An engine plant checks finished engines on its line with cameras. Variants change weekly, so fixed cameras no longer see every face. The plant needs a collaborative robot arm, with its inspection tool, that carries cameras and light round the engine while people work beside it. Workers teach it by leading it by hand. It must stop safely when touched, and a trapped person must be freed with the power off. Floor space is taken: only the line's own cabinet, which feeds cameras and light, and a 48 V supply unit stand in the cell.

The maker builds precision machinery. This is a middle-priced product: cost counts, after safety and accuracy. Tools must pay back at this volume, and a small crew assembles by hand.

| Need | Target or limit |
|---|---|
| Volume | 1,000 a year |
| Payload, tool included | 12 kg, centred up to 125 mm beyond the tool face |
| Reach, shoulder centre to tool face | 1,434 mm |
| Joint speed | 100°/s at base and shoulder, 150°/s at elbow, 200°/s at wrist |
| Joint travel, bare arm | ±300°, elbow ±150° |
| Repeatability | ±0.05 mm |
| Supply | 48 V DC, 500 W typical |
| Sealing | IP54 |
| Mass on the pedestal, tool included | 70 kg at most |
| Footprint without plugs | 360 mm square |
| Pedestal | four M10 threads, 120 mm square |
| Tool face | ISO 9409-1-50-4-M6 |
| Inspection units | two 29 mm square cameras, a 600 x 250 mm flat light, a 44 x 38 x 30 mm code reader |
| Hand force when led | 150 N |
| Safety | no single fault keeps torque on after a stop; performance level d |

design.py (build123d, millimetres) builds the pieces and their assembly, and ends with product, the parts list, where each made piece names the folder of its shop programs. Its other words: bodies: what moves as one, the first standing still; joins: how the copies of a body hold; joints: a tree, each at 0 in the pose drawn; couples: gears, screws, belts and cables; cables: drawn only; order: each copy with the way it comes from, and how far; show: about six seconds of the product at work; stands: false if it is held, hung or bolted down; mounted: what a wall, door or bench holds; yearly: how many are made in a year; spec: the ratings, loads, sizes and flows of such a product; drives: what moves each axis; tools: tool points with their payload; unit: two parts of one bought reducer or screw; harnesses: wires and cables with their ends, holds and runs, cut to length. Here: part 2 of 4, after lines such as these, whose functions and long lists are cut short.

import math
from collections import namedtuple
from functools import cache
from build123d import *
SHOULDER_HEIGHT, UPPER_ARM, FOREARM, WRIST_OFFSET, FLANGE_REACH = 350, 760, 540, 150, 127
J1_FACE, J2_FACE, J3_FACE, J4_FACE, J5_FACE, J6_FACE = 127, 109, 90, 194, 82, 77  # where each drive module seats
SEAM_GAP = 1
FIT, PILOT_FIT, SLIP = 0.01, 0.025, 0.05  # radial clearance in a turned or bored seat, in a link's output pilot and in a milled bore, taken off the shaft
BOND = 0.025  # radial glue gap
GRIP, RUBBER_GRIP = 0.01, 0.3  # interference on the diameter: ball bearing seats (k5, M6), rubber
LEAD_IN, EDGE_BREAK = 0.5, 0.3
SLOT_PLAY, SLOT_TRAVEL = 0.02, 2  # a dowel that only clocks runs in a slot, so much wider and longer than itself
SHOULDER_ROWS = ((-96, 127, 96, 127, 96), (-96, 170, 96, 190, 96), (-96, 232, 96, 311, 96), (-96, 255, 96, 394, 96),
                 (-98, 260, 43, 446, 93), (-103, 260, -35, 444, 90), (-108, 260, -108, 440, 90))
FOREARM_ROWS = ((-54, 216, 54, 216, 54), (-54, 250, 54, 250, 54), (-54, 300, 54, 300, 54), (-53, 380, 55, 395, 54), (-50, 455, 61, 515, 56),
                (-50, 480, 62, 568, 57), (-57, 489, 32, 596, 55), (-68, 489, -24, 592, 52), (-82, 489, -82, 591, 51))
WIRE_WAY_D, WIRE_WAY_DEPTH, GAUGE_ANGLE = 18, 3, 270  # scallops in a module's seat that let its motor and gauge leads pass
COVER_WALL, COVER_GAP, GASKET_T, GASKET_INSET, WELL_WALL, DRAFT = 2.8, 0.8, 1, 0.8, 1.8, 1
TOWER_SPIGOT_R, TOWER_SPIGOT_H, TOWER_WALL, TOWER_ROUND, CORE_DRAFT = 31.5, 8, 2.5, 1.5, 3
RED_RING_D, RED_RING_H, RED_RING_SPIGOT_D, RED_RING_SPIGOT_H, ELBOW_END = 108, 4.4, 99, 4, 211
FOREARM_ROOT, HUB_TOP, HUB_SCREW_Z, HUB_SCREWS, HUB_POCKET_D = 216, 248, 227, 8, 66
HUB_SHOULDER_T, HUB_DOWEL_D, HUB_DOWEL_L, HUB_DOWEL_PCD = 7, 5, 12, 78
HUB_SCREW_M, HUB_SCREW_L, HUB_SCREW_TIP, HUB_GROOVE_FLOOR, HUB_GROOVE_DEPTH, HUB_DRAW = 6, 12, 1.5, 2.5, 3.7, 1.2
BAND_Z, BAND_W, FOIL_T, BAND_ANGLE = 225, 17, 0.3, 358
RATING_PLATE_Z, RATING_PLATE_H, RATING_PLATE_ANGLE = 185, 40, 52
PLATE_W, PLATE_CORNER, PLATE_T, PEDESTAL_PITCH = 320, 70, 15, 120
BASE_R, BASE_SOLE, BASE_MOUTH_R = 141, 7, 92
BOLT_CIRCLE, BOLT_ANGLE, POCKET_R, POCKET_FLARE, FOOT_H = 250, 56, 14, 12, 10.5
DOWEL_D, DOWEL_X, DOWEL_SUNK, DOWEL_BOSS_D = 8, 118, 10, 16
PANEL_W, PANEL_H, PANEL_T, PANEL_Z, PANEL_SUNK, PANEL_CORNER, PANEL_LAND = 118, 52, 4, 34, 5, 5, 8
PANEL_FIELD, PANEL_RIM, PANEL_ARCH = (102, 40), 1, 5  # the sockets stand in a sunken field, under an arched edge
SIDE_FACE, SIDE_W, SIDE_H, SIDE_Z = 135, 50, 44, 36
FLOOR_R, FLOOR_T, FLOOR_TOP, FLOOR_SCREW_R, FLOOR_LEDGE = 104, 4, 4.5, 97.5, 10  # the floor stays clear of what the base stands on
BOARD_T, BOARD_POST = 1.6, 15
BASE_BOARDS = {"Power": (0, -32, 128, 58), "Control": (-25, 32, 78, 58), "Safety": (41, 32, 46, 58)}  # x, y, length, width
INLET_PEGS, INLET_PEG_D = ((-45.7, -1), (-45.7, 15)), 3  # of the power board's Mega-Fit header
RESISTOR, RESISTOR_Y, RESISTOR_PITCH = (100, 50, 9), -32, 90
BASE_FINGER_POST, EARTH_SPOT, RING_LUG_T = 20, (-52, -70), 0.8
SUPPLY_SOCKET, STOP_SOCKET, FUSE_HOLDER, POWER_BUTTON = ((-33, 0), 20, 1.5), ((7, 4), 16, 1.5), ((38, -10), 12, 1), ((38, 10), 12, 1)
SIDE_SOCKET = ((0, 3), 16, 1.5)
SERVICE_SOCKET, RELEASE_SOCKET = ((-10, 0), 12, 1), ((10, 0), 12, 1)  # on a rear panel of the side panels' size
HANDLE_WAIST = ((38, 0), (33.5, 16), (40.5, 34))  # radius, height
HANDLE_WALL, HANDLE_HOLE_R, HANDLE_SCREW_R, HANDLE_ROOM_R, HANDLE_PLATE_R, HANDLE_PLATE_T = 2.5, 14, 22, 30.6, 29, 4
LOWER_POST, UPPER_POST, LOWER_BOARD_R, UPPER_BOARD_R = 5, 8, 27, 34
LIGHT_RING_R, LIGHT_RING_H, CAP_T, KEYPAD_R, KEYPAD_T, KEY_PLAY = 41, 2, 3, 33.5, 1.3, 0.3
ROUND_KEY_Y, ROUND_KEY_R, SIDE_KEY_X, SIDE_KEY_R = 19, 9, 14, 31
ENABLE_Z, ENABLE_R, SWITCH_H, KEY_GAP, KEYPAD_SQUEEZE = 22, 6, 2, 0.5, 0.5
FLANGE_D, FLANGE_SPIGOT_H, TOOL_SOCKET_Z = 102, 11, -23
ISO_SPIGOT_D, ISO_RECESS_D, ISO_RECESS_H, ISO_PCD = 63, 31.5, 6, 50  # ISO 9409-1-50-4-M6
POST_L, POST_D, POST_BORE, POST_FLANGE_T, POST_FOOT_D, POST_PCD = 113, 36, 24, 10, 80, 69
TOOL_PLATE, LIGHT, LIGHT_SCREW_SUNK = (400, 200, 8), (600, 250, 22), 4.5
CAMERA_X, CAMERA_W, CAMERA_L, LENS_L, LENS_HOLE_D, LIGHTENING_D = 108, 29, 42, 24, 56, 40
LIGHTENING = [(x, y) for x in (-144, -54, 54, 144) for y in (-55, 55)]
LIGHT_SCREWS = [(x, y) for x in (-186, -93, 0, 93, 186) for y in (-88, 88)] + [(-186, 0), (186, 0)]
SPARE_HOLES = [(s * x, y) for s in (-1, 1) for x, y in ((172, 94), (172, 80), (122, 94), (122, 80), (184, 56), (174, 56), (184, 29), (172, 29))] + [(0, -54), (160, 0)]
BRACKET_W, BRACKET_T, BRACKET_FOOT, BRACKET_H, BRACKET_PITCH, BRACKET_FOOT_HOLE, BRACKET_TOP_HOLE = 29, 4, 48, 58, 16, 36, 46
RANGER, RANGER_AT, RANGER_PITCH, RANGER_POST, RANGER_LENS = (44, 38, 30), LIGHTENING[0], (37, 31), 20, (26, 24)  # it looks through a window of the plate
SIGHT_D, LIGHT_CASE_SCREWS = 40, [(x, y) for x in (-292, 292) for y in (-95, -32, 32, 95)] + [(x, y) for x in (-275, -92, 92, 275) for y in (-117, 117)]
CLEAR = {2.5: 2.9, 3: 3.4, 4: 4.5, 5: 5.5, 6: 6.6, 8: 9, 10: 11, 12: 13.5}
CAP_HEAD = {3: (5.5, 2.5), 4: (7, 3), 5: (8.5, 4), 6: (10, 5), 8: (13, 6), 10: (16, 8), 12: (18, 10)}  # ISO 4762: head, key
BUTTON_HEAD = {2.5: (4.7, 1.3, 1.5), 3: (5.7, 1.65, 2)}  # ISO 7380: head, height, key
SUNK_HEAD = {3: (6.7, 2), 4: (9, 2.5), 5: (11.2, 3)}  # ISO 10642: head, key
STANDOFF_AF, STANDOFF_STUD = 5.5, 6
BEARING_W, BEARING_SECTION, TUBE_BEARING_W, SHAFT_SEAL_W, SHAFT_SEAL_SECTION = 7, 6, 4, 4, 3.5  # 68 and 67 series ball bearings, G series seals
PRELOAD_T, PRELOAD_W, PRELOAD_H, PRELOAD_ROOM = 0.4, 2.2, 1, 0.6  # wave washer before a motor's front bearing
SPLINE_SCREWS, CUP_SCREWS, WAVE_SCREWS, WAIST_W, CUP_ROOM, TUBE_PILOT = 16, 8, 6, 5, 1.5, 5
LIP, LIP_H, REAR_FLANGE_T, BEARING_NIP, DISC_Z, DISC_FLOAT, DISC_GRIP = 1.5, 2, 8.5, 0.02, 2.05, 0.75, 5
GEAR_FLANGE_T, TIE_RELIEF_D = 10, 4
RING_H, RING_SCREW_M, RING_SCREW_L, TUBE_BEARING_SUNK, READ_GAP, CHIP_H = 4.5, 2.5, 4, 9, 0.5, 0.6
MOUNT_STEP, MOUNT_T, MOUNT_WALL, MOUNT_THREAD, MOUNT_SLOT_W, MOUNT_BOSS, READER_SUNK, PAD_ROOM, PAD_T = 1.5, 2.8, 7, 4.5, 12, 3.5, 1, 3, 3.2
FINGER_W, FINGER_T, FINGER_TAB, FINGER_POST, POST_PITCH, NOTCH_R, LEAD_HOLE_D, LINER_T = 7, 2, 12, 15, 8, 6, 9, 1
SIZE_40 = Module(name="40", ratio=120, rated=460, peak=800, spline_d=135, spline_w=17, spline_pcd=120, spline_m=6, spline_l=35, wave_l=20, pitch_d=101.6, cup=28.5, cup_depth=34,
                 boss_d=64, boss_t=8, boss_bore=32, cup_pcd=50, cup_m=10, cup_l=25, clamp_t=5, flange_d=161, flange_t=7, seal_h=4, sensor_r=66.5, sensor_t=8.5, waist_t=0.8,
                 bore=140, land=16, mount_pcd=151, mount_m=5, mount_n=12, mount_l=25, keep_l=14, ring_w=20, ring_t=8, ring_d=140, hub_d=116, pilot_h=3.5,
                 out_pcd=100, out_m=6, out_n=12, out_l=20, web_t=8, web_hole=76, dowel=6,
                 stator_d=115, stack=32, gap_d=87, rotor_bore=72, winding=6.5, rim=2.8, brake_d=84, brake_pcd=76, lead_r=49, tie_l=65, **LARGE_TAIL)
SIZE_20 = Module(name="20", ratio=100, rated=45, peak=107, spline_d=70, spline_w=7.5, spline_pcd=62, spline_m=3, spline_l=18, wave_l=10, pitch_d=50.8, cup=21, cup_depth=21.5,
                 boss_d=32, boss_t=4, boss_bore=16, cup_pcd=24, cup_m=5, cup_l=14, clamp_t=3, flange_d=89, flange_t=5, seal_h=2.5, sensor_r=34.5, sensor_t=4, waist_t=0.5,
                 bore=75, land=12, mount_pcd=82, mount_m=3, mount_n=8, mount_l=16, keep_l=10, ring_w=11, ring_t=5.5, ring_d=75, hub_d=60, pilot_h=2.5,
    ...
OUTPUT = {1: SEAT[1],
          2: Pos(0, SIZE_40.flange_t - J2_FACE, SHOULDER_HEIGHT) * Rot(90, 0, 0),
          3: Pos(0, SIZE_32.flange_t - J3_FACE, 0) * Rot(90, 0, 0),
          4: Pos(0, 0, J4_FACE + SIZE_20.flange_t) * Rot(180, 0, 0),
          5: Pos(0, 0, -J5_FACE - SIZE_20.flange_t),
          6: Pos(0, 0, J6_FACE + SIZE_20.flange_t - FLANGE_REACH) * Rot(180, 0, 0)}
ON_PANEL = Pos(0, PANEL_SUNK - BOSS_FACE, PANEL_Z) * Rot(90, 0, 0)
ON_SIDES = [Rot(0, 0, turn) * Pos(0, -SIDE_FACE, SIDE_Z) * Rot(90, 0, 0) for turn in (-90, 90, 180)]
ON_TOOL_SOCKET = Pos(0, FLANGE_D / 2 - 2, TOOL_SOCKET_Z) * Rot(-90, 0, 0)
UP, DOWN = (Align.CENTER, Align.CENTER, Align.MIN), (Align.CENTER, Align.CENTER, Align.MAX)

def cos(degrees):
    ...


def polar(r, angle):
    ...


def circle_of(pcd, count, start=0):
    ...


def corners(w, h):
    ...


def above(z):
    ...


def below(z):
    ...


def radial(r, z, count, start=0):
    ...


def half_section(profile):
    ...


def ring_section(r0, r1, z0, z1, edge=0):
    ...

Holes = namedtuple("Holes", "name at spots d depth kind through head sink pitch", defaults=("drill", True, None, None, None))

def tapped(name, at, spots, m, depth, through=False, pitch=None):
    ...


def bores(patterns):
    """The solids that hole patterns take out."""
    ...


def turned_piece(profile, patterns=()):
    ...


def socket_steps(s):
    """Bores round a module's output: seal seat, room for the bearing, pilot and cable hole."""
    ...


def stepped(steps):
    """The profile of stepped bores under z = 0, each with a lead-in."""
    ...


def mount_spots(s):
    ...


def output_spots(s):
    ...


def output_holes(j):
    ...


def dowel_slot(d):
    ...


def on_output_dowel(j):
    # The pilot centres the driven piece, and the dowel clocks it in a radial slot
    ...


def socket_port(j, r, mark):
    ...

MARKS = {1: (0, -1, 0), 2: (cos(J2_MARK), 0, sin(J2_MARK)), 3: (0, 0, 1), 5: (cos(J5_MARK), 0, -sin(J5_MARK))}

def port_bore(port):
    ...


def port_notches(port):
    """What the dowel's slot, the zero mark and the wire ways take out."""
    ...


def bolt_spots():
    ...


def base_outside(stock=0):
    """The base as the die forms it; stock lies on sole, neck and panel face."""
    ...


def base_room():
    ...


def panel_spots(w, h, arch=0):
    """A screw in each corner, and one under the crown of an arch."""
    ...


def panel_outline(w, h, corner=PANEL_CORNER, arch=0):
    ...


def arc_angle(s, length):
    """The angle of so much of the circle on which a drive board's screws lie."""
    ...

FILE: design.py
def finger_spots(s):
    return [polar(s.post_r, 180 + arc_angle(s, k * POST_PITCH)) for k in range(2)]


BASE_PORT = socket_port(1, 96, MARKS[1])
# The trunk's finger hangs under the J1 web, between two output screws, so that the floor comes off without it.
ON_BASE_WEB = OUTPUT[1] * above(SIZE_40.web_z) * Rot(0, 0, -arc_angle(SIZE_40, POST_PITCH / 2))
BASE_FINGER_TAPS = tapped("trunk posts", ON_BASE_WEB * above(SIZE_40.web_t), finger_spots(SIZE_40), 3, SIZE_40.web_t, through=True)
SOLE_HOLES = [Holes("foot bolts", below(0), bolt_spots(), CLEAR[12], FOOT_H),
              Holes("dowels", below(0), [(-DOWEL_X, 0), (DOWEL_X, 0)], DOWEL_D + SLOT_PLAY, BASE_SOLE, "ream", False, sink=DOWEL_D + 2 * LEAD_IN),
              tapped("floor screws", below(FLOOR_TOP), circle_of(2 * FLOOR_SCREW_R, 6), 4, FLOOR_LEDGE - FLOOR_TOP, through=True)]
FOOT_SPOT_D, FOOT_SPOT = 25, 1
PANEL_TAPS = tapped("panel screws", ON_PANEL, panel_spots(PANEL_W, PANEL_H, PANEL_ARCH), 3, 8.5)
SIDE_TAPS = [tapped("panel screws", at, panel_spots(SIDE_W, SIDE_H), 3, 7, through=True) for at in ON_SIDES]


def panel_seat():
    return panel_outline(PANEL_W + 1, PANEL_H + 1, PANEL_CORNER + 0.5, PANEL_ARCH)


def make_base():
    with BuildPart() as base:
        add(base_outside())
        add(base_room(), mode=Mode.SUBTRACT)
        add(port_bore(BASE_PORT), mode=Mode.SUBTRACT)
        add(port_notches(BASE_PORT), mode=Mode.SUBTRACT)
        Cylinder(FLOOR_R + 0.3, FLOOR_TOP, align=UP, mode=Mode.SUBTRACT)
        extrude(Pos(DOWEL_X, 0) * dowel_slot(DOWEL_D), BASE_SOLE, mode=Mode.SUBTRACT)
        extrude(ON_PANEL * panel_seat(), 10, dir=(0, -1, 0), mode=Mode.SUBTRACT)
        extrude(ON_PANEL * panel_outline(PANEL_W - 2 * PANEL_LAND, PANEL_H - 2 * PANEL_LAND), -8, mode=Mode.SUBTRACT)
        for side in ON_SIDES:
            extrude(side * panel_outline(90, 90), 10, mode=Mode.SUBTRACT)
            extrude(side * panel_outline(SIDE_W - 2 * PANEL_LAND, SIDE_H - 2 * PANEL_LAND), -8, mode=Mode.SUBTRACT)
        with Locations(*[(x, y, FOOT_H - FOOT_SPOT) for x, y in bolt_spots()]):
            Cylinder(FOOT_SPOT_D / 2, 2, align=UP, mode=Mode.SUBTRACT)
        add(bores([*BASE_PORT.holes, BASE_FINGER_TAPS, *SOLE_HOLES, PANEL_TAPS, *SIDE_TAPS]), mode=Mode.SUBTRACT)
    return base.part


def plate_outline():
    with BuildSketch() as outline:
        Rectangle(PLATE_W, PLATE_W)
        chamfer(outline.vertices(), PLATE_CORNER)
    return outline.sketch


def flat_piece(outline, thickness, patterns):
    with BuildPart() as piece:
        extrude(outline, thickness)
        add(bores(patterns), mode=Mode.SUBTRACT)
    return piece.part


def disc(r, hole_r=0):
    with BuildSketch() as outline:
        Circle(r)
        if hole_r:
            Circle(hole_r, mode=Mode.SUBTRACT)
    return outline.sketch


def board_spots(name):
    return corners(BASE_BOARDS[name][2] - 10, BASE_BOARDS[name][3] - 10)


def socket_tap(socket):
    spot, m, pitch = socket
    return tapped("socket", above(PANEL_T), [spot], m, PANEL_T, True, pitch)


FLOOR_POSTS = [(x + u, y + v) for name, (x, y, *_) in BASE_BOARDS.items() for u, v in board_spots(name)]
RESISTOR_SPOTS = [(side * RESISTOR_PITCH / 2, RESISTOR_Y) for side in (-1, 1)]
PLATE_HOLES = [tapped("foot bolts", above(PLATE_T), bolt_spots(), 12, PLATE_T, True),
               Holes("dowels", above(PLATE_T), SOLE_HOLES[1].spots, DOWEL_D, DOWEL_SUNK, "ream", False),
               Holes("pedestal bolts", above(PLATE_T), corners(PEDESTAL_PITCH, PEDESTAL_PITCH), 11, PLATE_T, sink=23)]
FLOOR_HOLES = [Holes("floor screws", below(0), SOLE_HOLES[2].spots, CLEAR[4], FLOOR_T, sink=9.4),
               tapped("posts and resistor", above(FLOOR_T), [*FLOOR_POSTS, *RESISTOR_SPOTS, EARTH_SPOT], 3, FLOOR_T, True)]
PANEL_HOLES = [Holes("panel screws", above(PANEL_T + PANEL_RIM), PANEL_TAPS.spots, CLEAR[3], PANEL_T + PANEL_RIM), *map(socket_tap, (SUPPLY_SOCKET, STOP_SOCKET, FUSE_HOLDER, POWER_BUTTON))]
SIDE_HOLES = [Holes("panel screws", above(PANEL_T), SIDE_TAPS[0].spots, CLEAR[3], PANEL_T), socket_tap(SIDE_SOCKET)]
REAR_HOLES = [SIDE_HOLES[0], socket_tap(SERVICE_SOCKET), socket_tap(RELEASE_SOCKET)]


def make_adapter_plate():
    with BuildPart() as plate:
        extrude(plate_outline(), PLATE_T)
        chamfer(plate.edges().filter_by(Plane.XY), EDGE_BREAK)
        add(bores(PLATE_HOLES), mode=Mode.SUBTRACT)
        with Locations(*at_spots(above(PLATE_T - DOWEL_SUNK), PLATE_HOLES[1].spots)):  # drill points
            Cone(0, 3.9, 2.3, align=DOWN, mode=Mode.SUBTRACT)
    return plate.part


def make_base_floor():
    return flat_piece(disc(FLOOR_R), FLOOR_T, FLOOR_HOLES)


def make_front_panel():
    with BuildPart() as panel:
        extrude(panel_outline(PANEL_W, PANEL_H, arch=PANEL_ARCH), PANEL_T + PANEL_RIM, dir=(0, 0, 1))
        extrude(above(PANEL_T) * panel_outline(*PANEL_FIELD), PANEL_RIM, mode=Mode.SUBTRACT)
        add(bores(PANEL_HOLES), mode=Mode.SUBTRACT)
    return panel.part


def make_side_panel():
    return flat_piece(panel_outline(SIDE_W, SIDE_H), PANEL_T, SIDE_HOLES)


def make_rear_panel():
    return flat_piece(panel_outline(SIDE_W, SIDE_H), PANEL_T, REAR_HOLES)


def panel_gasket_outline(w, h, arch=0):
    with BuildSketch() as outline:
        add(panel_outline(w, h, arch=arch))
        add(panel_outline(w - 2 * PANEL_LAND, h - 2 * PANEL_LAND), mode=Mode.SUBTRACT)
        with Locations(*panel_spots(w, h, arch)):
            Circle(CLEAR[3] / 2, mode=Mode.SUBTRACT)
    return outline.sketch


def make_panel_gasket(w, h, arch=0):
    with BuildPart() as gasket:
        extrude(panel_gasket_outline(w, h, arch), GASKET_T, dir=(0, 0, 1))
    return gasket.part


def make_base_board(name):
    pegs = [Holes("pegs", above(BOARD_T), INLET_PEGS, INLET_PEG_D, BOARD_T)] * (name == "Power")
    return flat_piece(panel_outline(*BASE_BOARDS[name][2:]), BOARD_T, [Holes("screws", above(BOARD_T), board_spots(name), 3.2, BOARD_T), *pegs])


def make_resistor():
    length, width, height = RESISTOR
    return flat_piece(panel_outline(length, width, 2), height, [Holes("screws", above(height), [(x, 0) for x, _ in RESISTOR_SPOTS], CLEAR[3], height)])


def make_foil(r, height, angle):
    """A foil wrapped round z, centred on +x."""
    with BuildPart() as foil:
        revolve(Rot(0, 0, -angle / 2) * ring_section(r, r + FOIL_T, 0, height), Axis.Z, angle)
    return foil.part


BAND = (FOREARM_ROWS[0][4] + 0.05, BAND_W, BAND_ANGLE)
RATING_PLATE = (SHOULDER_ROWS[0][4] + 0.02, RATING_PLATE_H, RATING_PLATE_ANGLE)


# ================================================================ drive module, made pieces
def sensor_profile(s):
    pilot, seat, (waist, low, high) = s.bore / 2 - SLIP, s.spline_d / 2, sensor_waist(s)
    return [(s.sensor_r, 0, 0.3), (s.flange_d / 2, 0, 0.8), (s.flange_d / 2, s.flange_t), (pilot, s.flange_t), (pilot, s.flange_t + 2, 0.4), (s.case_r, s.flange_t + 2),
            (s.case_r, low), (waist, low), (waist, high), (s.case_r, high),
            (s.case_r, s.cup + LIP_H, 0.3), (seat, s.cup + LIP_H, 0.3), (seat, s.cup), (s.pitch_d / 2 + CUP_ROOM, s.cup), (s.pitch_d / 2 + CUP_ROOM, s.cup - s.sensor_t), (s.sensor_r, s.cup - s.sensor_t)]


def sensor_waist(s):
    """Its radius, and the heights between which it lies."""
    middle = (s.flange_t + 2 + s.cup - s.sensor_t) / 2
    return s.sensor_r + s.waist_t, middle - WAIST_W / 2, middle + WAIST_W / 2


def sensor_holes(s):
    return [Holes("module screws", above(s.flange_t), mount_spots(s), CLEAR[s.mount_m], s.flange_t),
            tapped("keeper screws", above(s.flange_t), circle_of(s.mount_pcd, 2), s.mount_m, s.flange_t, True),
            Holes("spline screws", above(s.cup), circle_of(s.spline_pcd, SPLINE_SCREWS), CLEAR[s.spline_m], s.sensor_t)]


def make_torque_sensor(s):
    """A closed torsion tube between output bearing and rigid spline, which also keeps the gear's grease in. Its thin waist gives 1 to 1.4 mV/V at peak torque."""
    return turned_piece(sensor_profile(s), sensor_holes(s))


def gear_flange_profile(s):
    """Its lip centres it on the rigid spline. Its bore passes the wave generator, shows the mesh, and centres the motor."""
    seat = s.spline_d / 2
    return [(s.split_r, s.motor_z, 0.3), (seat, s.motor_z), (seat, s.motor_z - LIP_H, 0.3), (s.case_r, s.motor_z - LIP_H, 0.3), (s.case_r, s.split_z, 0.3), (s.split_r, s.split_z, LEAD_IN)]


def tie_spots(s):
    """The long screws that draw the motor onto the gear flange, each midway between two spline screws."""
    return corners(*polar(s.stator_d / 2 + s.motor_r, 1.5 * 360 / SPLINE_SCREWS))


def gear_flange_holes(s):
    return [tapped("spline screws", above(s.split_z), circle_of(s.spline_pcd, SPLINE_SCREWS), s.spline_m, GEAR_FLANGE_T, True),
            tapped("motor screws", above(s.split_z), tie_spots(s), 3, GEAR_FLANGE_T, True)]


def make_gear_flange(s):
    return turned_piece(gear_flange_profile(s), gear_flange_holes(s))


def motor_housing_profile(s):
    """The front bearing slides in its seat, on a wave washer."""
    seat, stator, shoulder, bearing, end = s.spline_d / 2, s.stator_d / 2 + BOND, s.stator_d / 2 - s.rim + 0.8, s.nose_d / 2 + BEARING_SECTION + FIT, s.rear_z + LIP_H
    seal, floor = s.nose_d / 2 + SHAFT_SEAL_SECTION, s.front_z - PRELOAD_ROOM
    return [(seal, s.motor_z + 1.5, 0.4), (s.split_r - FIT, s.motor_z + 1.5, LEAD_IN), (s.split_r - FIT, s.split_z), (s.motor_r, s.split_z, 0.3),
            (s.motor_r, end, LEAD_IN), (stator, end, LEAD_IN), (stator, s.stack_z), (shoulder, s.stack_z),
            (shoulder, s.front_z + BEARING_W), (bearing, s.front_z + BEARING_W, LEAD_IN), (bearing, floor), (seal, floor)]


def rear_spots(s):
    return circle_of(s.stator_d / 2 + s.motor_r, 2, 90)


def post_spots(s):
    return circle_of(2 * s.post_r, 3, 180)


def leg_spots(s):
    return circle_of(2 * s.post_r, 3, 180 - arc_angle(s, POST_PITCH))


def reader_spots(s):
    return circle_of(s.encoder_d - 2, 3, 180)


def drive_spots(s):
    """The drive board's holes: two under the cable finger's posts, two for screws."""
    return finger_spots(s) + post_spots(s)[1:]


def brake_spots(s):
    return circle_of(s.brake_pcd, 3, 90)


def motor_housing_holes(s):
    """The long holes are wider toward the gear, so that a screw finds no step where their halves meet."""
    end = s.rear_z + LIP_H
    half = (end - s.split_z) / 2
    return [Holes("motor screws", below(s.split_z), tie_spots(s), TIE_RELIEF_D, half, through=False), Holes("motor screws", above(end), tie_spots(s), CLEAR[3], half),
            tapped("rear flange screws", above(end), rear_spots(s), 3, 7)]


def make_motor_housing(s):
    return turned_piece(motor_housing_profile(s), motor_housing_holes(s))


def rear_flange_profile(s):
    """The rear bearing locates the shaft: the brake's counter plate clamps its outer ring against the shoulder. The step centres the drive mount."""
    bearing, spigot, floor, step = s.tail_d / 2 + BEARING_SECTION + FIT, s.stator_d / 2 + BOND - FIT, s.brake_z - BEARING_W + BEARING_NIP, s.post_r - MOUNT_WALL / 2 - FIT
    return [(bearing - 2, s.rear_z), (spigot, s.rear_z, LEAD_IN), (spigot, s.rear_z + LIP_H), (s.motor_r, s.rear_z + LIP_H), (s.motor_r, s.mount_z, 0.3),
            (step, s.mount_z), (step, s.brake_z, 0.3), (bearing, s.brake_z, 0.3), (bearing, floor), (bearing - 2, floor)]


def rear_flange_holes(s):
    back, step, rim = above(s.brake_z), above(s.mount_z), REAR_FLANGE_T - MOUNT_STEP - LIP_H
    return [Holes("flange and motor screws", step, rear_spots(s) + tie_spots(s), CLEAR[3], rim), Holes("motor leads", back, [(s.lead_r, 0)], LEAD_HOLE_D, REAR_FLANGE_T),
            tapped("brake", back, brake_spots(s), 3, REAR_FLANGE_T, True), tapped("drive mount", step, leg_spots(s), 3, rim + LIP_H * (2 * s.post_r < s.stator_d), True)]


def make_rear_flange(s):
    return turned_piece(rear_flange_profile(s), rear_flange_holes(s))


def snap_groove(s):
    """Its radius, and the heights between which it lies."""
    return s.snap_d / 2, s.brake_z, s.brake_z + s.snap_t + 0.05


def seal_land(s):
    """The heights between which the shaft seal lies."""
    back = s.front_z - PRELOAD_ROOM - 0.3
    return back - SHAFT_SEAL_W, back


def motor_shaft_profile(s):
    """A shoulder and a snap ring hold the rear bearing's inner ring against the wave generator's thrust, both ways."""
    bore, nose, tail, rotor, start = s.shaft_bore / 2, (s.nose_d + GRIP) / 2, (s.tail_d + GRIP) / 2, s.rotor_bore / 2 - BOND, s.motor_z - LIP_H
    (groove, low, high), seat, pocket, floor = snap_groove(s), s.brake_seat / 2 - FIT, (s.tube_bearing_d - GRIP) / 2, s.shaft_end - TUBE_BEARING_SUNK
    return [(bore, start, 0.3), (nose, start, LEAD_IN), (nose, s.front_z + BEARING_W), (nose + 1.5, s.front_z + BEARING_W), (nose + 1.5, s.stack_z - 2), (rotor + 1.5, s.stack_z - 2),
            (rotor + 1.5, s.stack_z), (rotor, s.stack_z), (rotor, s.stack_z + s.stack, LEAD_IN), (tail + 1.5, s.stack_z + s.stack), (tail + 1.5, low - BEARING_W), (tail, low - BEARING_W),
            (tail, low), (groove, low), (groove, high), (tail, high), (tail, low + s.snap_land - 0.3), (seat, low + s.snap_land), (seat, s.shaft_end, 0.3),
            (pocket, s.shaft_end, 0.3), (pocket, floor), (pocket - 1, floor), (pocket - 1, floor - 0.5), (bore, floor - 0.5)]


def motor_shaft_holes(s):
    lightening = [Holes("lightening", below(s.stack_z - 2), circle_of(57, 12), 11, s.stack + 2)] if s is SIZE_40 else []
    return [tapped("wave generator screws", below(s.motor_z - LIP_H), circle_of(s.wave_pcd, WAVE_SCREWS), 3, 6.5), *lightening]


def shaft_flats(s):
    """Half the width across the flats that drive the brake disc, and where they start."""
    return s.flats / 2, s.brake_z + s.snap_land


def make_motor_shaft(s):
    half, start = shaft_flats(s)
    with BuildPart() as shaft:
        revolve(half_section(motor_shaft_profile(s)), Axis.Z)
        add(bores(motor_shaft_holes(s)), mode=Mode.SUBTRACT)
        with Locations((0, half + 2, start), (0, -half - 2, start)):
            Box(s.brake_seat, 4, 30, align=UP, mode=Mode.SUBTRACT)
    return shaft.part


def output_shaft_profile(s):
    bore, pilot, rim, tube = s.tube_bore / 2, s.boss_bore / 2 - FIT, s.boss_d / 2 + 2.5, s.tube_d / 2 - FIT
    return [(bore, s.tube_z, 0.4), (pilot, s.tube_z, 0.4), (pilot, s.boss_z), (rim, s.boss_z, LEAD_IN), (rim, s.clamp_z), (tube, s.clamp_z),
            (tube, s.tube_end, 0.4), (bore, s.tube_end, 0.4)]


def output_shaft_holes(s):
    return [Holes("cup screws", below(s.boss_z), circle_of(s.cup_pcd, CUP_SCREWS), CLEAR[s.cup_m], s.clamp_t)]


def make_output_shaft(s):
    return turned_piece(output_shaft_profile(s), output_shaft_holes(s))


def reader_r(s):
    return s.encoder_d / 2 + 2


def drive_mount_profile(s):
    inner, outer, bore, floor = s.post_r - MOUNT_WALL / 2, s.post_r + MOUNT_WALL / 2, s.tube_d / 2 + 1, s.reader_z + BOARD_T
    return [(inner, s.mount_z, 0.3), (outer, s.mount_z, 0.3), (outer, s.board_z, 0.3), (inner, s.board_z, 0.3), (inner, s.plate_z), (bore, s.plate_z, LEAD_IN), (bore, floor),
            (reader_r(s), floor), (reader_r(s), floor - READER_SUNK, 0.3), (inner, floor - READER_SUNK)]

def mount_slots(s):
    """Arcs milled into the drive mount's wall, as first and last angle and floor: the rim between the board's bosses, a ledge for each leg's screw, the windows between the legs."""
    boss, leg = (arc_angle(s, half + MOUNT_SLOT_W / 2) for half in (MOUNT_BOSS, s.leg_w / 2))
    return ([(a + boss, a + leg + 10, s.plate_z) for a in (60, 300)], [(a - leg - 10, a - boss, s.ledge_z) for a in (60, 180, 300)],
            [(a + leg, a + 120 - leg, s.mount_z) for a in (60, 180, 300)])


def drive_mount_holes(s):
    return [Holes("leg screws", above(s.ledge_z), leg_spots(s), CLEAR[3], s.ledge_z - s.mount_z), tapped("board screws", above(s.board_z), drive_spots(s), 3, 6),
            tapped("reader screws", above(s.plate_z), reader_spots(s), 2.5, MOUNT_T, True)]


def make_drive_mount(s):
    """A cap on three legs over brake and encoder: it centres the reader, carries the drive board, and leads the power stage's heat into the module."""
    with BuildPart() as mount:
        revolve(half_section(drive_mount_profile(s)), Axis.Z)
        for first, last, floor in sum(mount_slots(s), []):
            with BuildSketch(Plane.XY.offset(floor)):
                SlotArc(Edge.make_circle(s.post_r, start_angle=first, end_angle=last), MOUNT_SLOT_W)
                for end in (first, last):
                    SlotCenterPoint(polar(s.post_r + 3, end), polar(s.post_r, end), MOUNT_SLOT_W)
            extrude(amount=s.board_z - floor, dir=(0, 0, 1), mode=Mode.SUBTRACT)
        add(bores(drive_mount_holes(s)), mode=Mode.SUBTRACT)
    return mount.part


def pad_x(s):
    """The middle of the thermal pad, which lies under transistors and shunts."""
    return s.tube_d / 2 + 2 + s.pad[0] / 2


def make_thermal_pad(s):
    with BuildPart() as pad:
        Box(*s.pad, PAD_T, align=UP)
    return pad.part


def drive_board_outline(s):
    with BuildSketch() as outline:
        add(disc(s.board_r, s.tube_d / 2))
        with PolarLocations(s.board_r, 3):  # ways for the leads
            Circle(NOTCH_R, mode=Mode.SUBTRACT)
    return outline.sketch


def make_drive_board(s):
    return flat_piece(drive_board_outline(s), BOARD_T, [Holes("screws", above(BOARD_T), drive_spots(s), 3.2, BOARD_T)])


def angle_section(t, along, up):
    """An angle of sheet with its outer corner at the origin, bent at one thickness."""
    with BuildSketch(Plane.XZ) as section:
        Polygon((0, 0), (along, 0), (along, t), (t, t), (t, up), (0, up), align=None)
        fillet(section.vertices().sort_by_distance((t, t, 0))[0], t)
        fillet(section.vertices().sort_by_distance((0, 0, 0))[0], 2 * t)
    return section.sketch


def finger_holes(s):
    return [(-x - s.finger_r, y) for x, y in finger_spots(s)]


def finger_foot(s):
    with BuildSketch() as foot:
        SlotArc(Edge.make_line(*finger_holes(s)), FINGER_W + 1)
    return foot.sketch


def make_cable_finger(s):
    with BuildPart() as finger:
        extrude(angle_section(FINGER_T, s.post_r - s.finger_r, FINGER_TAB), FINGER_W / 2, both=True)
        extrude(finger_foot(s), FINGER_T, dir=(0, 0, 1))
        with Locations(*finger_holes(s)):
            Hole(CLEAR[3] / 2)
    return finger.part


HUB_END, ON_HUB_DOWEL = J4_FACE + SIZE_20.flange_t - HUB_TOP, OUTPUT[4].inverse() * on_output_dowel(4)


def roll_hub_profile():
    s = SIZE_20
    front, r = s.out_z + s.pilot_h, s.flange_d / 2 - PILOT_FIT
    return [(HUB_POCKET_D / 2, HUB_END, LEAD_IN), (r, HUB_END, 0.8), (r, front, LEAD_IN), (s.hub_d / 2, front, 0.3), (s.hub_d / 2, s.out_z),
            (s.web_hole / 2, s.out_z, LEAD_IN), (s.web_hole / 2, s.web_z, 1), (HUB_POCKET_D / 2, s.web_z)]


HUB_GROOVE_R, HUB_GROOVE_Z = SIZE_20.flange_d / 2 - HUB_GROOVE_DEPTH, J4_FACE + SIZE_20.flange_t - HUB_SCREW_Z + HUB_DRAW
HUB_TIP_R, HUB_SLOT_DEPTH = HUB_GROOVE_R + HUB_DRAW - (HUB_GROOVE_FLOOR - HUB_SCREW_TIP) / 2, HUB_DOWEL_L / 2 + 1


def make_roll_hub():
    floor, flank = HUB_GROOVE_FLOOR / 2, HUB_GROOVE_DEPTH + 1
    groove = [(HUB_GROOVE_R + rise, HUB_GROOVE_Z + side * (floor + rise)) for rise, side in ((0, -1), (flank, -1), (flank, 1), (0, 1))]
    with BuildPart() as hub:
        revolve(half_section(roll_hub_profile()), Axis.Z)
        revolve(half_section(groove), Axis.Z, mode=Mode.SUBTRACT)
        with BuildSketch(Plane.YZ):  # the slot for the forearm's dowel, with its lead-in
            with Locations((0, HUB_END)):
                Rectangle(HUB_DOWEL_D + SLOT_PLAY, 2 * HUB_SLOT_DEPTH)
                RegularPolygon(HUB_DOWEL_D / 2 + LEAD_IN, 4)
        extrude(amount=SIZE_20.flange_d, mode=Mode.SUBTRACT)
        extrude(ON_HUB_DOWEL * dowel_slot(SIZE_20.dowel), -SIZE_20.web_t, mode=Mode.SUBTRACT)
        add(bores(roll_hub_holes()), mode=Mode.SUBTRACT)
    return hub.part


def roll_hub_holes():
    return [holes._replace(at=above(SIZE_20.out_z)) for holes in output_holes(4)]


def red_ring_profile():
    seal, spigot = SIZE_20.flange_d / 2 + SIZE_20.seal_h, RED_RING_SPIGOT_D / 2 - BOND
    return [(seal - 1.5, -RED_RING_SPIGOT_H), (spigot, -RED_RING_SPIGOT_H, LEAD_IN), (spigot, 0), (RED_RING_D / 2, 0), (RED_RING_D / 2, RED_RING_H, 0.3),
            (seal, RED_RING_H, 0.4), (seal, 0.3), (seal - 1.5, 0.3)]


def make_red_ring():
    """Carries the lip seal of the roll joint."""
    return turned_piece(red_ring_profile())


def tool_flange_profile():
    mouth = J6_FACE + SEAM_GAP - FLANGE_REACH
    inside = stepped(socket_steps(SIZE_20)[:-1] + [(11, TOOL_SOCKET_Z + 9 - mouth)])
    return [(0, TOOL_SOCKET_Z + 9), *[(r, mouth - z) for r, z in reversed(inside)], (FLANGE_D / 2, mouth, LEAD_IN), (FLANGE_D / 2, -FLANGE_SPIGOT_H, 1.5),
            (ISO_SPIGOT_D / 2, -FLANGE_SPIGOT_H), (ISO_SPIGOT_D / 2, 0, LEAD_IN), (ISO_RECESS_D / 2, 0, LEAD_IN), (ISO_RECESS_D / 2, -ISO_RECESS_H), (0, -ISO_RECESS_H)]


FLANGE_WEB = FLANGE_REACH - J6_FACE - SIZE_20.flange_t + SIZE_20.out_z
FLANGE_HOLES = [Holes("output screws", above(0), output_spots(SIZE_20), CLEAR[4], FLANGE_WEB, head=(8, FLANGE_WEB - SIZE_20.web_t)),
                tapped("tool screws", above(0), circle_of(ISO_PCD, 4, 45), 6, 12), Holes("tool pin", above(0), [(ISO_PCD / 2, 0)], 6, 7, "ream", False)]
TOOL_SOCKET_HOLES = [Holes("socket seat", ON_TOOL_SOCKET * above(2), [(0, 0)], 15, 2, through=False), Holes("wire way", ON_TOOL_SOCKET, [(0, 0)], 6, 40),
                     tapped("socket", ON_TOOL_SOCKET, [(0, 0)], 10, 8, pitch=0.75)]


def make_tool_flange():
    with BuildPart() as flange:
        revolve(half_section(tool_flange_profile()), Axis.Z)
        extrude(on_output_dowel(6) * dowel_slot(SIZE_20.dowel), -SIZE_20.web_t, mode=Mode.SUBTRACT)
        add(bores(FLANGE_HOLES + TOOL_SOCKET_HOLES), mode=Mode.SUBTRACT)
    return flange.part


# ================================================================ drive module, bought units
def make_output_bearing_outer(s):
    bore, mid, roller = s.hub_d / 2 + 0.4, -s.ring_w / 2, 0.3 * s.ring_w
    profile = [(bore, -s.ring_w), (s.ring_d / 2, -s.ring_w, LEAD_IN), (s.ring_d / 2, -s.ring_t), (s.flange_d / 2 - 0.5, -s.ring_t, LEAD_IN), (s.flange_d / 2 - 0.5, 0),
               (s.sensor_r - FIT, 0), (s.sensor_r - FIT, 1.5, 0.3), (bore, 1.5), (bore, mid + roller - 0.35), (bore + roller - 0.35, mid), (bore, mid - roller + 0.35)]
    return turned_piece(profile, [Holes("screws", above(0), mount_spots(s) + circle_of(s.mount_pcd, 2), CLEAR[s.mount_m], s.ring_t)])


def inner_ring_threads(s):
    return [tapped("output screws", below(s.out_z), output_spots(s), s.out_m, s.out_l - s.web_t + 1.5, True),
            tapped("cup screws", above(s.cup_z), circle_of(s.cup_pcd, CUP_SCREWS), s.cup_m, s.cup_l - s.boss_t - s.clamp_t + 2, True)]


def make_output_bearing_inner(s):
    """The inner ring with the row of crossed rollers, drawn as a ridge."""
    r, mid, roller, relief = s.hub_d / 2 - PILOT_FIT, -s.ring_w / 2, 0.3 * s.ring_w, s.cup_z - inner_ring_threads(s)[1].depth - 1
    profile = [(s.boss_bore / 2, relief, 1), (s.web_hole / 2, relief), (s.web_hole / 2 + 2, s.out_z), (r, s.out_z, 0.3), (r, mid - roller), (r + roller, mid), (r, mid + roller),
               (r, 0), (s.pitch_d / 2 + CUP_ROOM, 0), (s.pitch_d / 2 + CUP_ROOM, s.cup_z), (s.boss_bore / 2, s.cup_z, LEAD_IN)]
    return turned_piece(profile, [*inner_ring_threads(s), Holes("dowel", below(s.out_z), [(s.out_pcd / 2, 0)], s.dowel - GRIP, s.dowel + 2)])


def make_rigid_spline(s):
    """The fine teeth are drawn as a smooth bore."""
    profile = [(0.501 * s.pitch_d, s.cup, LEAD_IN), (s.spline_d / 2 - FIT, s.cup, LEAD_IN), (s.spline_d / 2 - FIT, s.motor_z, LEAD_IN), (0.501 * s.pitch_d, s.motor_z)]
    return turned_piece(profile, [Holes("screws", above(s.motor_z), circle_of(s.spline_pcd, SPLINE_SCREWS), CLEAR[s.spline_m], s.spline_w)])


def make_flexspline(s):
    r, t, boss, floor = 0.499 * s.pitch_d, 0.012 * s.pitch_d, s.boss_d / 2, s.cup_z
    return turned_piece([(s.boss_bore / 2, floor), (boss, floor), (boss, floor + t), (r - t / 2, floor + t, 3 * t), (r - t / 2, s.cup - t), (r, s.cup), (r, s.motor_z, 0.2), (r - 1.3 * t, s.motor_z, 0.3),
                         (r - 1.3 * t, floor + 2 * t, 2.5 * t), (boss, floor + 2 * t), (boss, s.boss_z), (s.boss_bore / 2, s.boss_z, LEAD_IN)],
                        [Holes("screws", above(s.boss_z), circle_of(s.cup_pcd, CUP_SCREWS), CLEAR[s.cup_m], s.boss_t)])


def make_wave_generator(s):
    r, race, ball, front = 0.483 * s.pitch_d, 0.42 * s.pitch_d, 0.03 * s.pitch_d, s.cup + 0.3
    profile = [(s.shaft_bore / 2, front), (race - ball, front), (race - ball, front + ball), (race + ball, front + ball), (race + ball, front), (r, front, 1), (r, s.motor_z),
               (race + ball, s.motor_z), (race + ball, s.motor_z - ball), (race - ball, s.motor_z - ball), (race - ball, s.motor_z),
               (s.nose_d / 2 + FIT, s.motor_z), (s.nose_d / 2 + FIT, s.motor_z - LIP_H), (s.shaft_bore / 2, s.motor_z - LIP_H)]
    return turned_piece(profile, [Holes("screws", above(s.motor_z), circle_of(s.wave_pcd, WAVE_SCREWS), CLEAR[3], s.spline_w)])


def make_stator(s):
    bore, r, coil, top = s.gap_d / 2, s.stator_d / 2, s.stator_d / 2 - s.rim - 0.2, s.stack_z + s.stack
    return turned_piece([(bore, s.stack_z), (bore + 0.5, s.stack_z), (bore + 0.5, s.stack_z - s.winding, 1), (coil, s.stack_z - s.winding, 1), (coil, s.stack_z), (r, s.stack_z, 0.3),
                         (r, top), (coil, top), (coil, top + s.winding, 0.5), (bore + 0.5, top + s.winding, 1), (bore + 0.5, top), (bore, top)])


def make_ring(bore, outer, height, edge=0.3):
    with BuildPart() as ring:
        revolve(ring_section(bore / 2, outer / 2, 0, height, edge), Axis.Z)
    return ring.part


def make_rotor(s):
    return make_ring(s.rotor_bore, s.gap_d - 1.2, s.stack)


def make_bearing_outer(bore, section=BEARING_SECTION, width=BEARING_W):
    (land, race, r), side = (bore / 2 + share * section for share in (0.63, 0.73, 1)), 0.28 * width
    return turned_piece([(land, 0), (r, 0, 0.3), (r, width, 0.3), (land, width), (land, width - side), (race, width - side), (race, side), (land, side)])


def make_bearing_inner(bore, section=BEARING_SECTION, width=BEARING_W):
    """The inner ring with balls and cage."""
    r, land, ball, side = bore / 2, bore / 2 + 0.35 * section, bore / 2 + 0.73 * section - 0.03, 0.28 * width + 0.03
    return turned_piece([(r, 0, 0.3), (land, 0), (land, side), (ball, side), (ball, width - side), (land, width - side), (land, width), (r, width, 0.3)])


def tube_bearing(s):
    """Bore, section and width of the bearing between output shaft and motor shaft."""
    return s.tube_d, (s.tube_bearing_d - s.tube_d) / 2, TUBE_BEARING_W


def make_snap_ring(s):
    with BuildPart() as ring:
        revolve(ring_section(s.snap_d / 2, s.snap_d / 2 + s.snap_w, 0, s.snap_t), Axis.Z, 345)
    return ring.part


def liner_l(s):
    return math.ceil(s.tube_end - s.tube_z) + 1


def make_bore_liner(s):
    """Stands out of both ends of the output shaft, so that the wires touch no steel."""
    return make_ring(s.tube_bore - 2 * LINER_T, s.tube_bore - 2 * BOND, liner_l(s))


def make_lip_seal(shaft_d, section, width):
    r, lip, rim = shaft_d / 2, (shaft_d - RUBBER_GRIP) / 2, (shaft_d + RUBBER_GRIP) / 2 + section
    return turned_piece([(r + 0.6, 0), (rim, 0, 0.3), (rim, width, 0.3), (r + 0.7 * section, width), (r + 0.7 * section, 1.2), (r + 0.45 * section, 1.2),
                         (r + 0.3 * section, width - 0.8), (lip, width - 0.8), (lip, width - 1.6)])


def preload_washer(s):
    """Outer radius and number of waves."""
    return s.nose_d / 2 + BEARING_SECTION - 0.2, 7 if s.tail == "large" else 5


def make_preload_washer(s):
    outer, waves = preload_washer(s)
    rise = (PRELOAD_H - PRELOAD_T) / 2
    rims = [Edge.make_spline([Vector(*polar(r, 45 * k / waves), rise * (1 - cos(45 * k))) for k in range(8 * waves)], periodic=True) for r in (outer - PRELOAD_W, outer)]
    with BuildPart() as washer:
        add(Solid.extrude(Face.make_surface_from_curves(*rims), (0, 0, PRELOAD_T)))
    return washer.part


def make_shaft_seal(s):
    return make_lip_seal(s.nose_d, SHAFT_SEAL_SECTION, SHAFT_SEAL_W)


def make_joint_seal(s):
    return make_lip_seal(s.flange_d, s.seal_h, s.flange_t - SEAM_GAP)


def make_brake_body(s):
    """Counter plate, armature and coil body round the slot in which the disc runs."""
    bore, r, slot = s.tail_d / 2 + 3, s.brake_d / 2, s.brake_pcd / 2 - 3
    profile = [(bore, 0), (r, 0), (r, 2), (r - 0.6, 2), (r - 0.6, 4.5), (r, 4.5), (r, s.brake_h, LEAD_IN), (bore, s.brake_h), (bore, 4.5), (slot, 4.5), (slot, 2), (bore, 2)]
    return turned_piece(profile, [Holes("screws", above(s.brake_h), brake_spots(s), CLEAR[3], s.brake_h)])


def make_brake_disc(s):
    """Its hub reaches over the snap ring's collar, and floats along the shaft's flats."""
    recess = s.snap_land - DISC_Z + DISC_FLOAT
    with BuildPart() as plate:
        Cylinder(s.brake_pcd / 2 - 3.5, 2.4, align=UP)
        Cylinder(s.tail_d / 2 + 2.5, recess + DISC_GRIP, align=UP)
        with BuildSketch():
            Circle(s.brake_seat / 2 + 0.03)
            Rectangle(2 * s.brake_seat, 2 * shaft_flats(s)[0] + 0.06, mode=Mode.INTERSECT)
        extrude(amount=recess + DISC_GRIP, mode=Mode.SUBTRACT)
        Cylinder(s.tail_d / 2 + 0.3, recess, align=UP, mode=Mode.SUBTRACT)
    return plate.part


def encoder_rings(s):
    """Bore and outside of the motor's ring and of the output's."""
    return {"Motor": (s.brake_seat, s.encoder_d), "Output": (s.tube_d, s.encoder_d - 10)}


def ring_thread(bore, outer):
    return tapped("set screw", radial(outer / 2, RING_H / 2, 1)[0], [(0, 0)], RING_SCREW_M, (outer - bore) / 2 + 0.3, True)


def make_encoder_ring(bore, outer):
    """Slid along its shaft to a feeler gauge in the reading gap, and held by a set screw."""
    return turned_piece([(bore / 2, 0, 0.3), (outer / 2, 0), (outer / 2, RING_H), (bore / 2, RING_H)], [ring_thread(bore, outer)])


def make_encoder_reader(s):
    with BuildPart() as reader:
        extrude(disc(reader_r(s) - PILOT_FIT, s.tube_d / 2), BOARD_T)
        with Locations(*reader_spots(s)):
            Hole(CLEAR[2.5] / 2)
        with PolarLocations(s.encoder_d / 2 - 7.5, 2, 90):  # two chips over the output's ring cancel its run-out
            Box(4, 4, CHIP_H, align=DOWN)
        with PolarLocations(s.encoder_d / 2 - 2, 2, 30):  # over the motor's ring, a head and the turn counter
            Box(4, 5, s.reader_z - s.shaft_end - READ_GAP, align=DOWN)
        with PolarLocations(reader_r(s) - 2.5, 1, 120):  # the lead's outlet
            Box(3, 8, 2.5, align=DOWN)
    return reader.part


def make_gauge_bridge(s):
    """A foil band round the torque sensor's waist, with four shear gauges and a thermistor; its tail rises to the lead."""
    waist, low, high = sensor_waist(s)
    r, top, wall = waist + BOND, s.case_r + BOND, high - BOND
    with BuildPart() as foil:
        revolve(ring_section(r, r + FOIL_T, low + 0.5, high - 0.5), Axis.Z, BAND_ANGLE)
        revolve(Rot(0, 0, GAUGE_ANGLE - 4) * half_section([(r, high - 0.5), (r, wall), (top, wall), (top, s.cup + 1), (top + FOIL_T, s.cup + 1), (top + FOIL_T, wall - FOIL_T),
                                                           (r + FOIL_T, wall - FOIL_T), (r + FOIL_T, high - 0.5)]), Axis.Z, 8)
    return foil.part


# ================================================================ handle
HANDLE_WEB_Z = TOWER_SPIGOT_H + HANDLE_WALL
LOWER_BOARD_Z = HANDLE_WEB_Z + HANDLE_PLATE_T + LOWER_POST
UPPER_BOARD_Z = LOWER_BOARD_Z + BOARD_T + UPPER_POST
CAP_Z = HANDLE_WAIST[-1][1] + LIGHT_RING_H
HANDLE_SCREWS, HANDLE_POSTS = circle_of(2 * HANDLE_SCREW_R, 3, 90), circle_of(2 * HANDLE_SCREW_R, 3, 30)
KEY_SPOTS = [(-21, -3), (0, ROUND_KEY_Y), (21, -3)]
ON_ENABLE_KEY = Pos(LOWER_BOARD_R - 0.2, 0, ENABLE_Z) * Rot(0, 90, 0)  # a single contact, which asks for hand guiding
HANDLE_PLATE_HOLES = [tapped("screws and posts", above(HANDLE_PLATE_T), HANDLE_SCREWS + HANDLE_POSTS, 3, HANDLE_PLATE_T, True)]


def handle_outside():
    with BuildPart() as body:
        with BuildSketch(Plane.XZ):
            with BuildLine():
                ThreePointArc(*HANDLE_WAIST)
                Polyline(HANDLE_WAIST[-1], (0, HANDLE_WAIST[-1][1]), (0, 0), HANDLE_WAIST[0])
            make_face()
        revolve(axis=Axis.Z)
    return body.part


def web_hollow(wall):
    """A hollow that runs from the handle's web along a wall, up or down, with a fillet of half the wall between the two."""
    with BuildPart() as hollow:
        with BuildSketch(Plane.XZ) as section:
            with BuildLine():
                Polyline((0, wall[0][1]), *wall, (0, wall[-1][1]), close=True)
            make_face()
            fillet(section.vertices().sort_by_distance((*wall[0], 0))[0], HANDLE_WALL / 2)
        revolve(axis=Axis.Z)
    return hollow.part


def handle_room():
    top_r, top = HANDLE_WAIST[-1]
    return web_hollow([(HANDLE_ROOM_R, HANDLE_WEB_Z), (31, 18), (32.6, 25), (35.3, 30), (top_r - 2.8, top)])


def enable_window():
    with BuildPart() as hole:
        with Locations(ON_ENABLE_KEY):
            Cylinder(ENABLE_R, 12, align=UP)
    return hole.part


def make_handle_shell():
    with BuildPart() as shell:
        add(handle_outside())
        add(handle_room(), mode=Mode.SUBTRACT)
        add(web_hollow([(TOWER_SPIGOT_R + 0.2, TOWER_SPIGOT_H), (TOWER_SPIGOT_R + 2.7, 0)]), mode=Mode.SUBTRACT)
        Hole(HANDLE_HOLE_R)
        with Locations(*HANDLE_SCREWS, *HANDLE_POSTS):
            Hole(CLEAR[3] / 2)
        add(enable_window(), mode=Mode.SUBTRACT)
    return shell.part


def make_light_ring():
    return turned_piece([(35.6, -1.2), (36.8, -1.2), (37.6, 0), (LIGHT_RING_R, 0), (LIGHT_RING_R, LIGHT_RING_H), (35.6, LIGHT_RING_H)])


def key_outlines(play):
    with BuildSketch() as keys:
        Circle(SIDE_KEY_R + play)
        Rectangle(2 * (SIDE_KEY_X - play), 100, mode=Mode.SUBTRACT)
        fillet(keys.vertices().filter_by(lambda v: abs(v.Y) > 1), 3 + play)
        SlotCenterToCenter(2 * ROUND_KEY_Y, 2 * (ROUND_KEY_R + 1.5 + play), rotation=90)
    return keys.sketch


def make_handle_cap():
    with BuildPart() as cap:
        Cylinder(LIGHT_RING_R, CAP_T, align=UP)
        fillet(cap.edges().sort_by(Axis.Z)[-1], 2.2)
        revolve(ring_section(KEYPAD_R + 0.6, 35.5, -1.2, 0), Axis.Z)
        extrude(key_outlines(KEY_PLAY), CAP_T, mode=Mode.SUBTRACT)
    return cap.part


def make_keypad():
    drop = CAP_Z - UPPER_BOARD_Z - BOARD_T
    with BuildPart() as pad:
        Cylinder(KEYPAD_R, KEYPAD_T, align=DOWN)
        extrude(key_outlines(0), CAP_T + 0.3)
        with Locations((0, ROUND_KEY_Y)):
            Cylinder(ROUND_KEY_R, CAP_T + 1, align=UP)
        with PolarLocations(KEYPAD_R - 2, 6):  # feet on the board press the rim against the cap
            Cylinder(1.3, drop + KEYPAD_SQUEEZE, align=DOWN)
        with Locations(*KEY_SPOTS):  # plungers on the switches
            Cylinder(1.5, drop - SWITCH_H - KEY_GAP, align=DOWN)
    return pad.part


def make_enabling_key():
    """Its skirt is caught between the board's edge and the shell; its crown gives, and the plunger works the side-push switch."""
    r = ENABLE_R + RUBBER_GRIP / 2
    return turned_piece([(0, 0.9), (1.9, 0.9), (2.2, 8.3), (3.8, 8.3), (4, 0), (ENABLE_R + 1, 0), (ENABLE_R + 0.9, 4), (r, 4), (r, 9.7, 1.2), (0, 10.2)])


def make_handle_plate():
    return flat_piece(disc(HANDLE_PLATE_R, HANDLE_HOLE_R), HANDLE_PLATE_T, HANDLE_PLATE_HOLES)


def make_handle_board(r):
    return flat_piece(disc(r), BOARD_T, [Holes("posts", above(BOARD_T), HANDLE_POSTS, 3.2, BOARD_T)])


# ================================================================ inspection tool
def tool_post_profile():
    spigot, foot = ISO_RECESS_D / 2 - FIT, POST_L - POST_FLANGE_T
    return [(POST_BORE / 2, -4), (spigot, -4, LEAD_IN), (spigot, 0), (ISO_SPIGOT_D / 2, 0, LEAD_IN), (ISO_SPIGOT_D / 2, POST_FLANGE_T), (POST_D / 2, POST_FLANGE_T),
            (POST_D / 2, foot), (POST_FOOT_D / 2, foot), (POST_FOOT_D / 2, POST_L, LEAD_IN), (POST_BORE / 2, POST_L)]


POST_HOLES = [Holes("flange screws", below(0), circle_of(ISO_PCD, 4, 45), CLEAR[6], POST_FLANGE_T), Holes("pin", below(0), [(ISO_PCD / 2, 0)], 6, 7, "ream", False),
              Holes("driver ways", above(POST_L), circle_of(ISO_PCD, 4, 45), 11, POST_FLANGE_T), tapped("plate screws", above(POST_L), circle_of(POST_PCD, 6), 5, POST_FLANGE_T, True)]
ON_BRACKETS = [Pos(side * CAMERA_X, -CAMERA_W / 2, 0) * Rot(180, 0, 90) for side in (-1, 1)]
BRACKET_SPOTS = [(x + side * BRACKET_PITCH / 2, -CAMERA_W / 2 - BRACKET_FOOT_HOLE) for x in (-CAMERA_X, CAMERA_X) for side in (-1, 1)]
RANGER_SCREWS = corners(*RANGER_PITCH)[1::2]
RANGER_SPOTS = [(RANGER_AT[0] + x, RANGER_AT[1] + y) for x, y in RANGER_SCREWS]
TOOL_PLATE_HOLES = [Holes("post screws", above(TOOL_PLATE[2]), POST_HOLES[3].spots, CLEAR[5], TOOL_PLATE[2], sink=11.6),
                    Holes("light screws", below(0), LIGHT_SCREWS, CLEAR[5], TOOL_PLATE[2], head=(10, LIGHT_SCREW_SUNK), sink=10 + 2 * EDGE_BREAK),
                    tapped("brackets and spares", above(TOOL_PLATE[2]), BRACKET_SPOTS + SPARE_HOLES, 4, TOOL_PLATE[2], True),
                    tapped("distance sensor", above(TOOL_PLATE[2]), RANGER_SPOTS, 3, TOOL_PLATE[2], True)]
LIGHT_THREADS = [tapped("back", below(0), LIGHT_SCREWS, 5, 10, True)]
CAMERA_SCREWS = [Pos(BRACKET_T, side * BRACKET_PITCH / 2, BRACKET_TOP_HOLE) * Rot(0, 90, 0) for side in (-1, 1)]
CAMERA_THREADS = [tapped("foot", at * above(-BRACKET_T), [(0, 0)], 3, 6, True) for at in CAMERA_SCREWS]


def make_tool_post():
    return turned_piece(tool_post_profile(), POST_HOLES)


def tool_plate_outline():
    with BuildSketch() as outline:
        RectangleRounded(*TOOL_PLATE[:2], 4)
        with Locations(*LIGHTENING):
            Circle(LIGHTENING_D / 2, mode=Mode.SUBTRACT)
        with GridLocations(2 * CAMERA_X, 0, 2, 1):
            Circle(LENS_HOLE_D / 2, mode=Mode.SUBTRACT)
    return outline.sketch


def make_tool_plate():
    with BuildPart() as plate:
        extrude(tool_plate_outline(), TOOL_PLATE[2])
        chamfer(plate.edges().filter_by(Plane.XY), EDGE_BREAK)
        add(bores(TOOL_PLATE_HOLES), mode=Mode.SUBTRACT)
    return plate.part


def make_camera_bracket():
    with BuildPart() as bracket:
        extrude(angle_section(BRACKET_T, BRACKET_FOOT, BRACKET_H), BRACKET_W / 2, both=True)
        with Locations(*[(BRACKET_FOOT_HOLE, side * BRACKET_PITCH / 2) for side in (-1, 1)]):
            Hole(CLEAR[4] / 2)
        with Locations(*CAMERA_SCREWS):
            Cylinder(CLEAR[3] / 2, BRACKET_T, align=DOWN, mode=Mode.SUBTRACT)
    return bracket.part


def make_camera():
    """Drawn on its bracket, the lens toward the plate."""
    with BuildPart() as camera:
        with Locations((-CAMERA_W / 2, 0, LENS_L - 4)):
            Box(CAMERA_W, CAMERA_W, CAMERA_L, align=UP)
            chamfer(camera.edges().filter_by(Axis.Z), 1.5)
            Cylinder(14, LENS_L, align=DOWN)
            Cylinder(7, CAMERA_L + 12, align=UP)
        add(bores(CAMERA_THREADS), mode=Mode.SUBTRACT)
    return camera.part


def make_flat_light():
    lenses = Holes("lens holes", above(LIGHT[2]), [(-CAMERA_X, 0), (CAMERA_X, 0), RANGER_AT], SIGHT_D, LIGHT[2])
    return flat_piece(panel_outline(*LIGHT[:2], 2), LIGHT[2], [lenses, Holes("sunken case screws", below(0), LIGHT_CASE_SCREWS, 2, 2.5, head=(5, 1)), *LIGHT_THREADS])


def make_distance_sensor():
    with BuildPart() as sensor:
        extrude(panel_outline(*RANGER[:2], 3), RANGER[2])
        with Locations(*RANGER_SCREWS):
            Hole(CLEAR[3] / 2)
        with Locations(above(RANGER[2])):
            Cylinder(RANGER_LENS[0] / 2, RANGER_LENS[1], align=UP)
    return sensor.part


# ================================================================ fasteners and fittings
def screw(profile, top, key, depth):
    with BuildPart() as part:
        revolve(half_section(profile), Axis.Z)
        with BuildSketch(Plane.XY.offset(top)):
            RegularPolygon(key / 2, 6, major_radius=False)
        extrude(amount=-depth, mode=Mode.SUBTRACT)
    return part.part


@cache
def make_cap_screw(m, length):
    head, key = CAP_HEAD[m]
    return screw([(0, -length), (m / 2, -length, 0.1 * m), (m / 2, 0), (head / 2, 0), (head / 2, m, 0.1 * m), (0, m)], m, key, 0.55 * m)


@cache
def make_button_screw(m, length):
    head, height, key = BUTTON_HEAD[m]
    return screw([(0, -length), (m / 2, -length, 0.1 * m), (m / 2, 0), (head / 2, 0), (head / 2, 0.3), (0.4 * head, 0.65 * height), (0.65 * key, height), (0, height)], height, key, 0.65 * height)


def make_sunk_screw(m, length):
    head, key = SUNK_HEAD[m]
    return screw([(0, -length), (m / 2, -length, 0.1 * m), (m / 2, (m - head) / 2), (head / 2, 0), (0, 0)], 0, key, 0.45 * m)


def make_set_screw(m, length, tip=None):
    return screw([(0, -length), (m / 2, -length, (m - tip) / 2 if tip else 0.2 * m), (m / 2, 0, 0.1 * m), (0, 0)], 0, round(m / 2 + 0.01, 1), 0.5 * m)


def make_dowel(d, length):
    return turned_piece([(0, 0), (d / 2, 0, 0.1 * d), (d / 2, length, 0.1 * d), (0, length)])


def standoff_depth(length):
    return min(length - 0.3, 7)


def make_standoff(length, stud=STANDOFF_STUD):
    with BuildPart() as post:
        with BuildSketch():
            RegularPolygon(STANDOFF_AF / 2, 6, major_radius=False)
        extrude(amount=length)
        Cylinder(1.5, stud, align=DOWN)
        with Locations((0, 0, length)):
            Cylinder(1.5, standoff_depth(length), align=DOWN, mode=Mode.SUBTRACT)
    return post.part


SOCKET_TAIL, SOCKET_COLLAR, SOCKET_NOSE, BUTTON_TAIL, FUSE_TAIL, BOOT_L, BOOT_SLANT = 6, 3, 9, 14, 26, 26, 55
BOOT_END = above(15) * Rot(BOOT_SLANT, 0, 0) * above(BOOT_L)


def make_socket(m, nose_m):
    """A circular panel socket, screwed in from the front; the panel's face is z = 0."""
    with BuildPart() as socket:
        with BuildSketch():
            RegularPolygon(max(m, nose_m) / 2 + 1, 6, major_radius=False)
        extrude(amount=SOCKET_COLLAR)
        Cylinder(m / 2, SOCKET_TAIL, align=DOWN)
        Cylinder(nose_m / 2, SOCKET_COLLAR + SOCKET_NOSE, align=UP)
        with Locations((0, 0, SOCKET_COLLAR + 3)):
            Cylinder(nose_m / 2 - 1.5, SOCKET_NOSE, align=UP, mode=Mode.SUBTRACT)
    return socket.part


def make_plug(nose_m, d, length):
    """Coupling nut, grip and tapered boot."""
    r = d / 2
    return turned_piece([(nose_m / 2, 0), (r, 0, 0.6), (r, 0.3 * length, 0.6), (r - 1.5, 0.3 * length), (r - 1.5, 0.34 * length), (r - 0.6, 0.34 * length), (r - 0.6, 0.7 * length),
                         (0.6 * r, length), (0, length), (0, SOCKET_NOSE - 1), (nose_m / 2, SOCKET_NOSE - 1)])


def make_angled_plug():
    """An M12 plug whose boot slants down."""
    with BuildPart() as body:
        revolve(half_section([(6, 0), (8, 0, 0.6), (8, 11, 0.6), (7, 11), (7, 22, 2), (0, 22), (0, SOCKET_NOSE - 1), (6, SOCKET_NOSE - 1)]), Axis.Z)
        with Locations(BOOT_END):
            Cone(6, 4.5, BOOT_L, align=DOWN)
    return body.part


def make_dust_cap(nose_m):
    r = nose_m / 2
    return turned_piece([(r, 0), (1.5 * r, 0, LEAD_IN), (1.5 * r, SOCKET_NOSE + 2, 1.5), (0, SOCKET_NOSE + 2), (0, SOCKET_NOSE - 1), (r, SOCKET_NOSE - 1)])
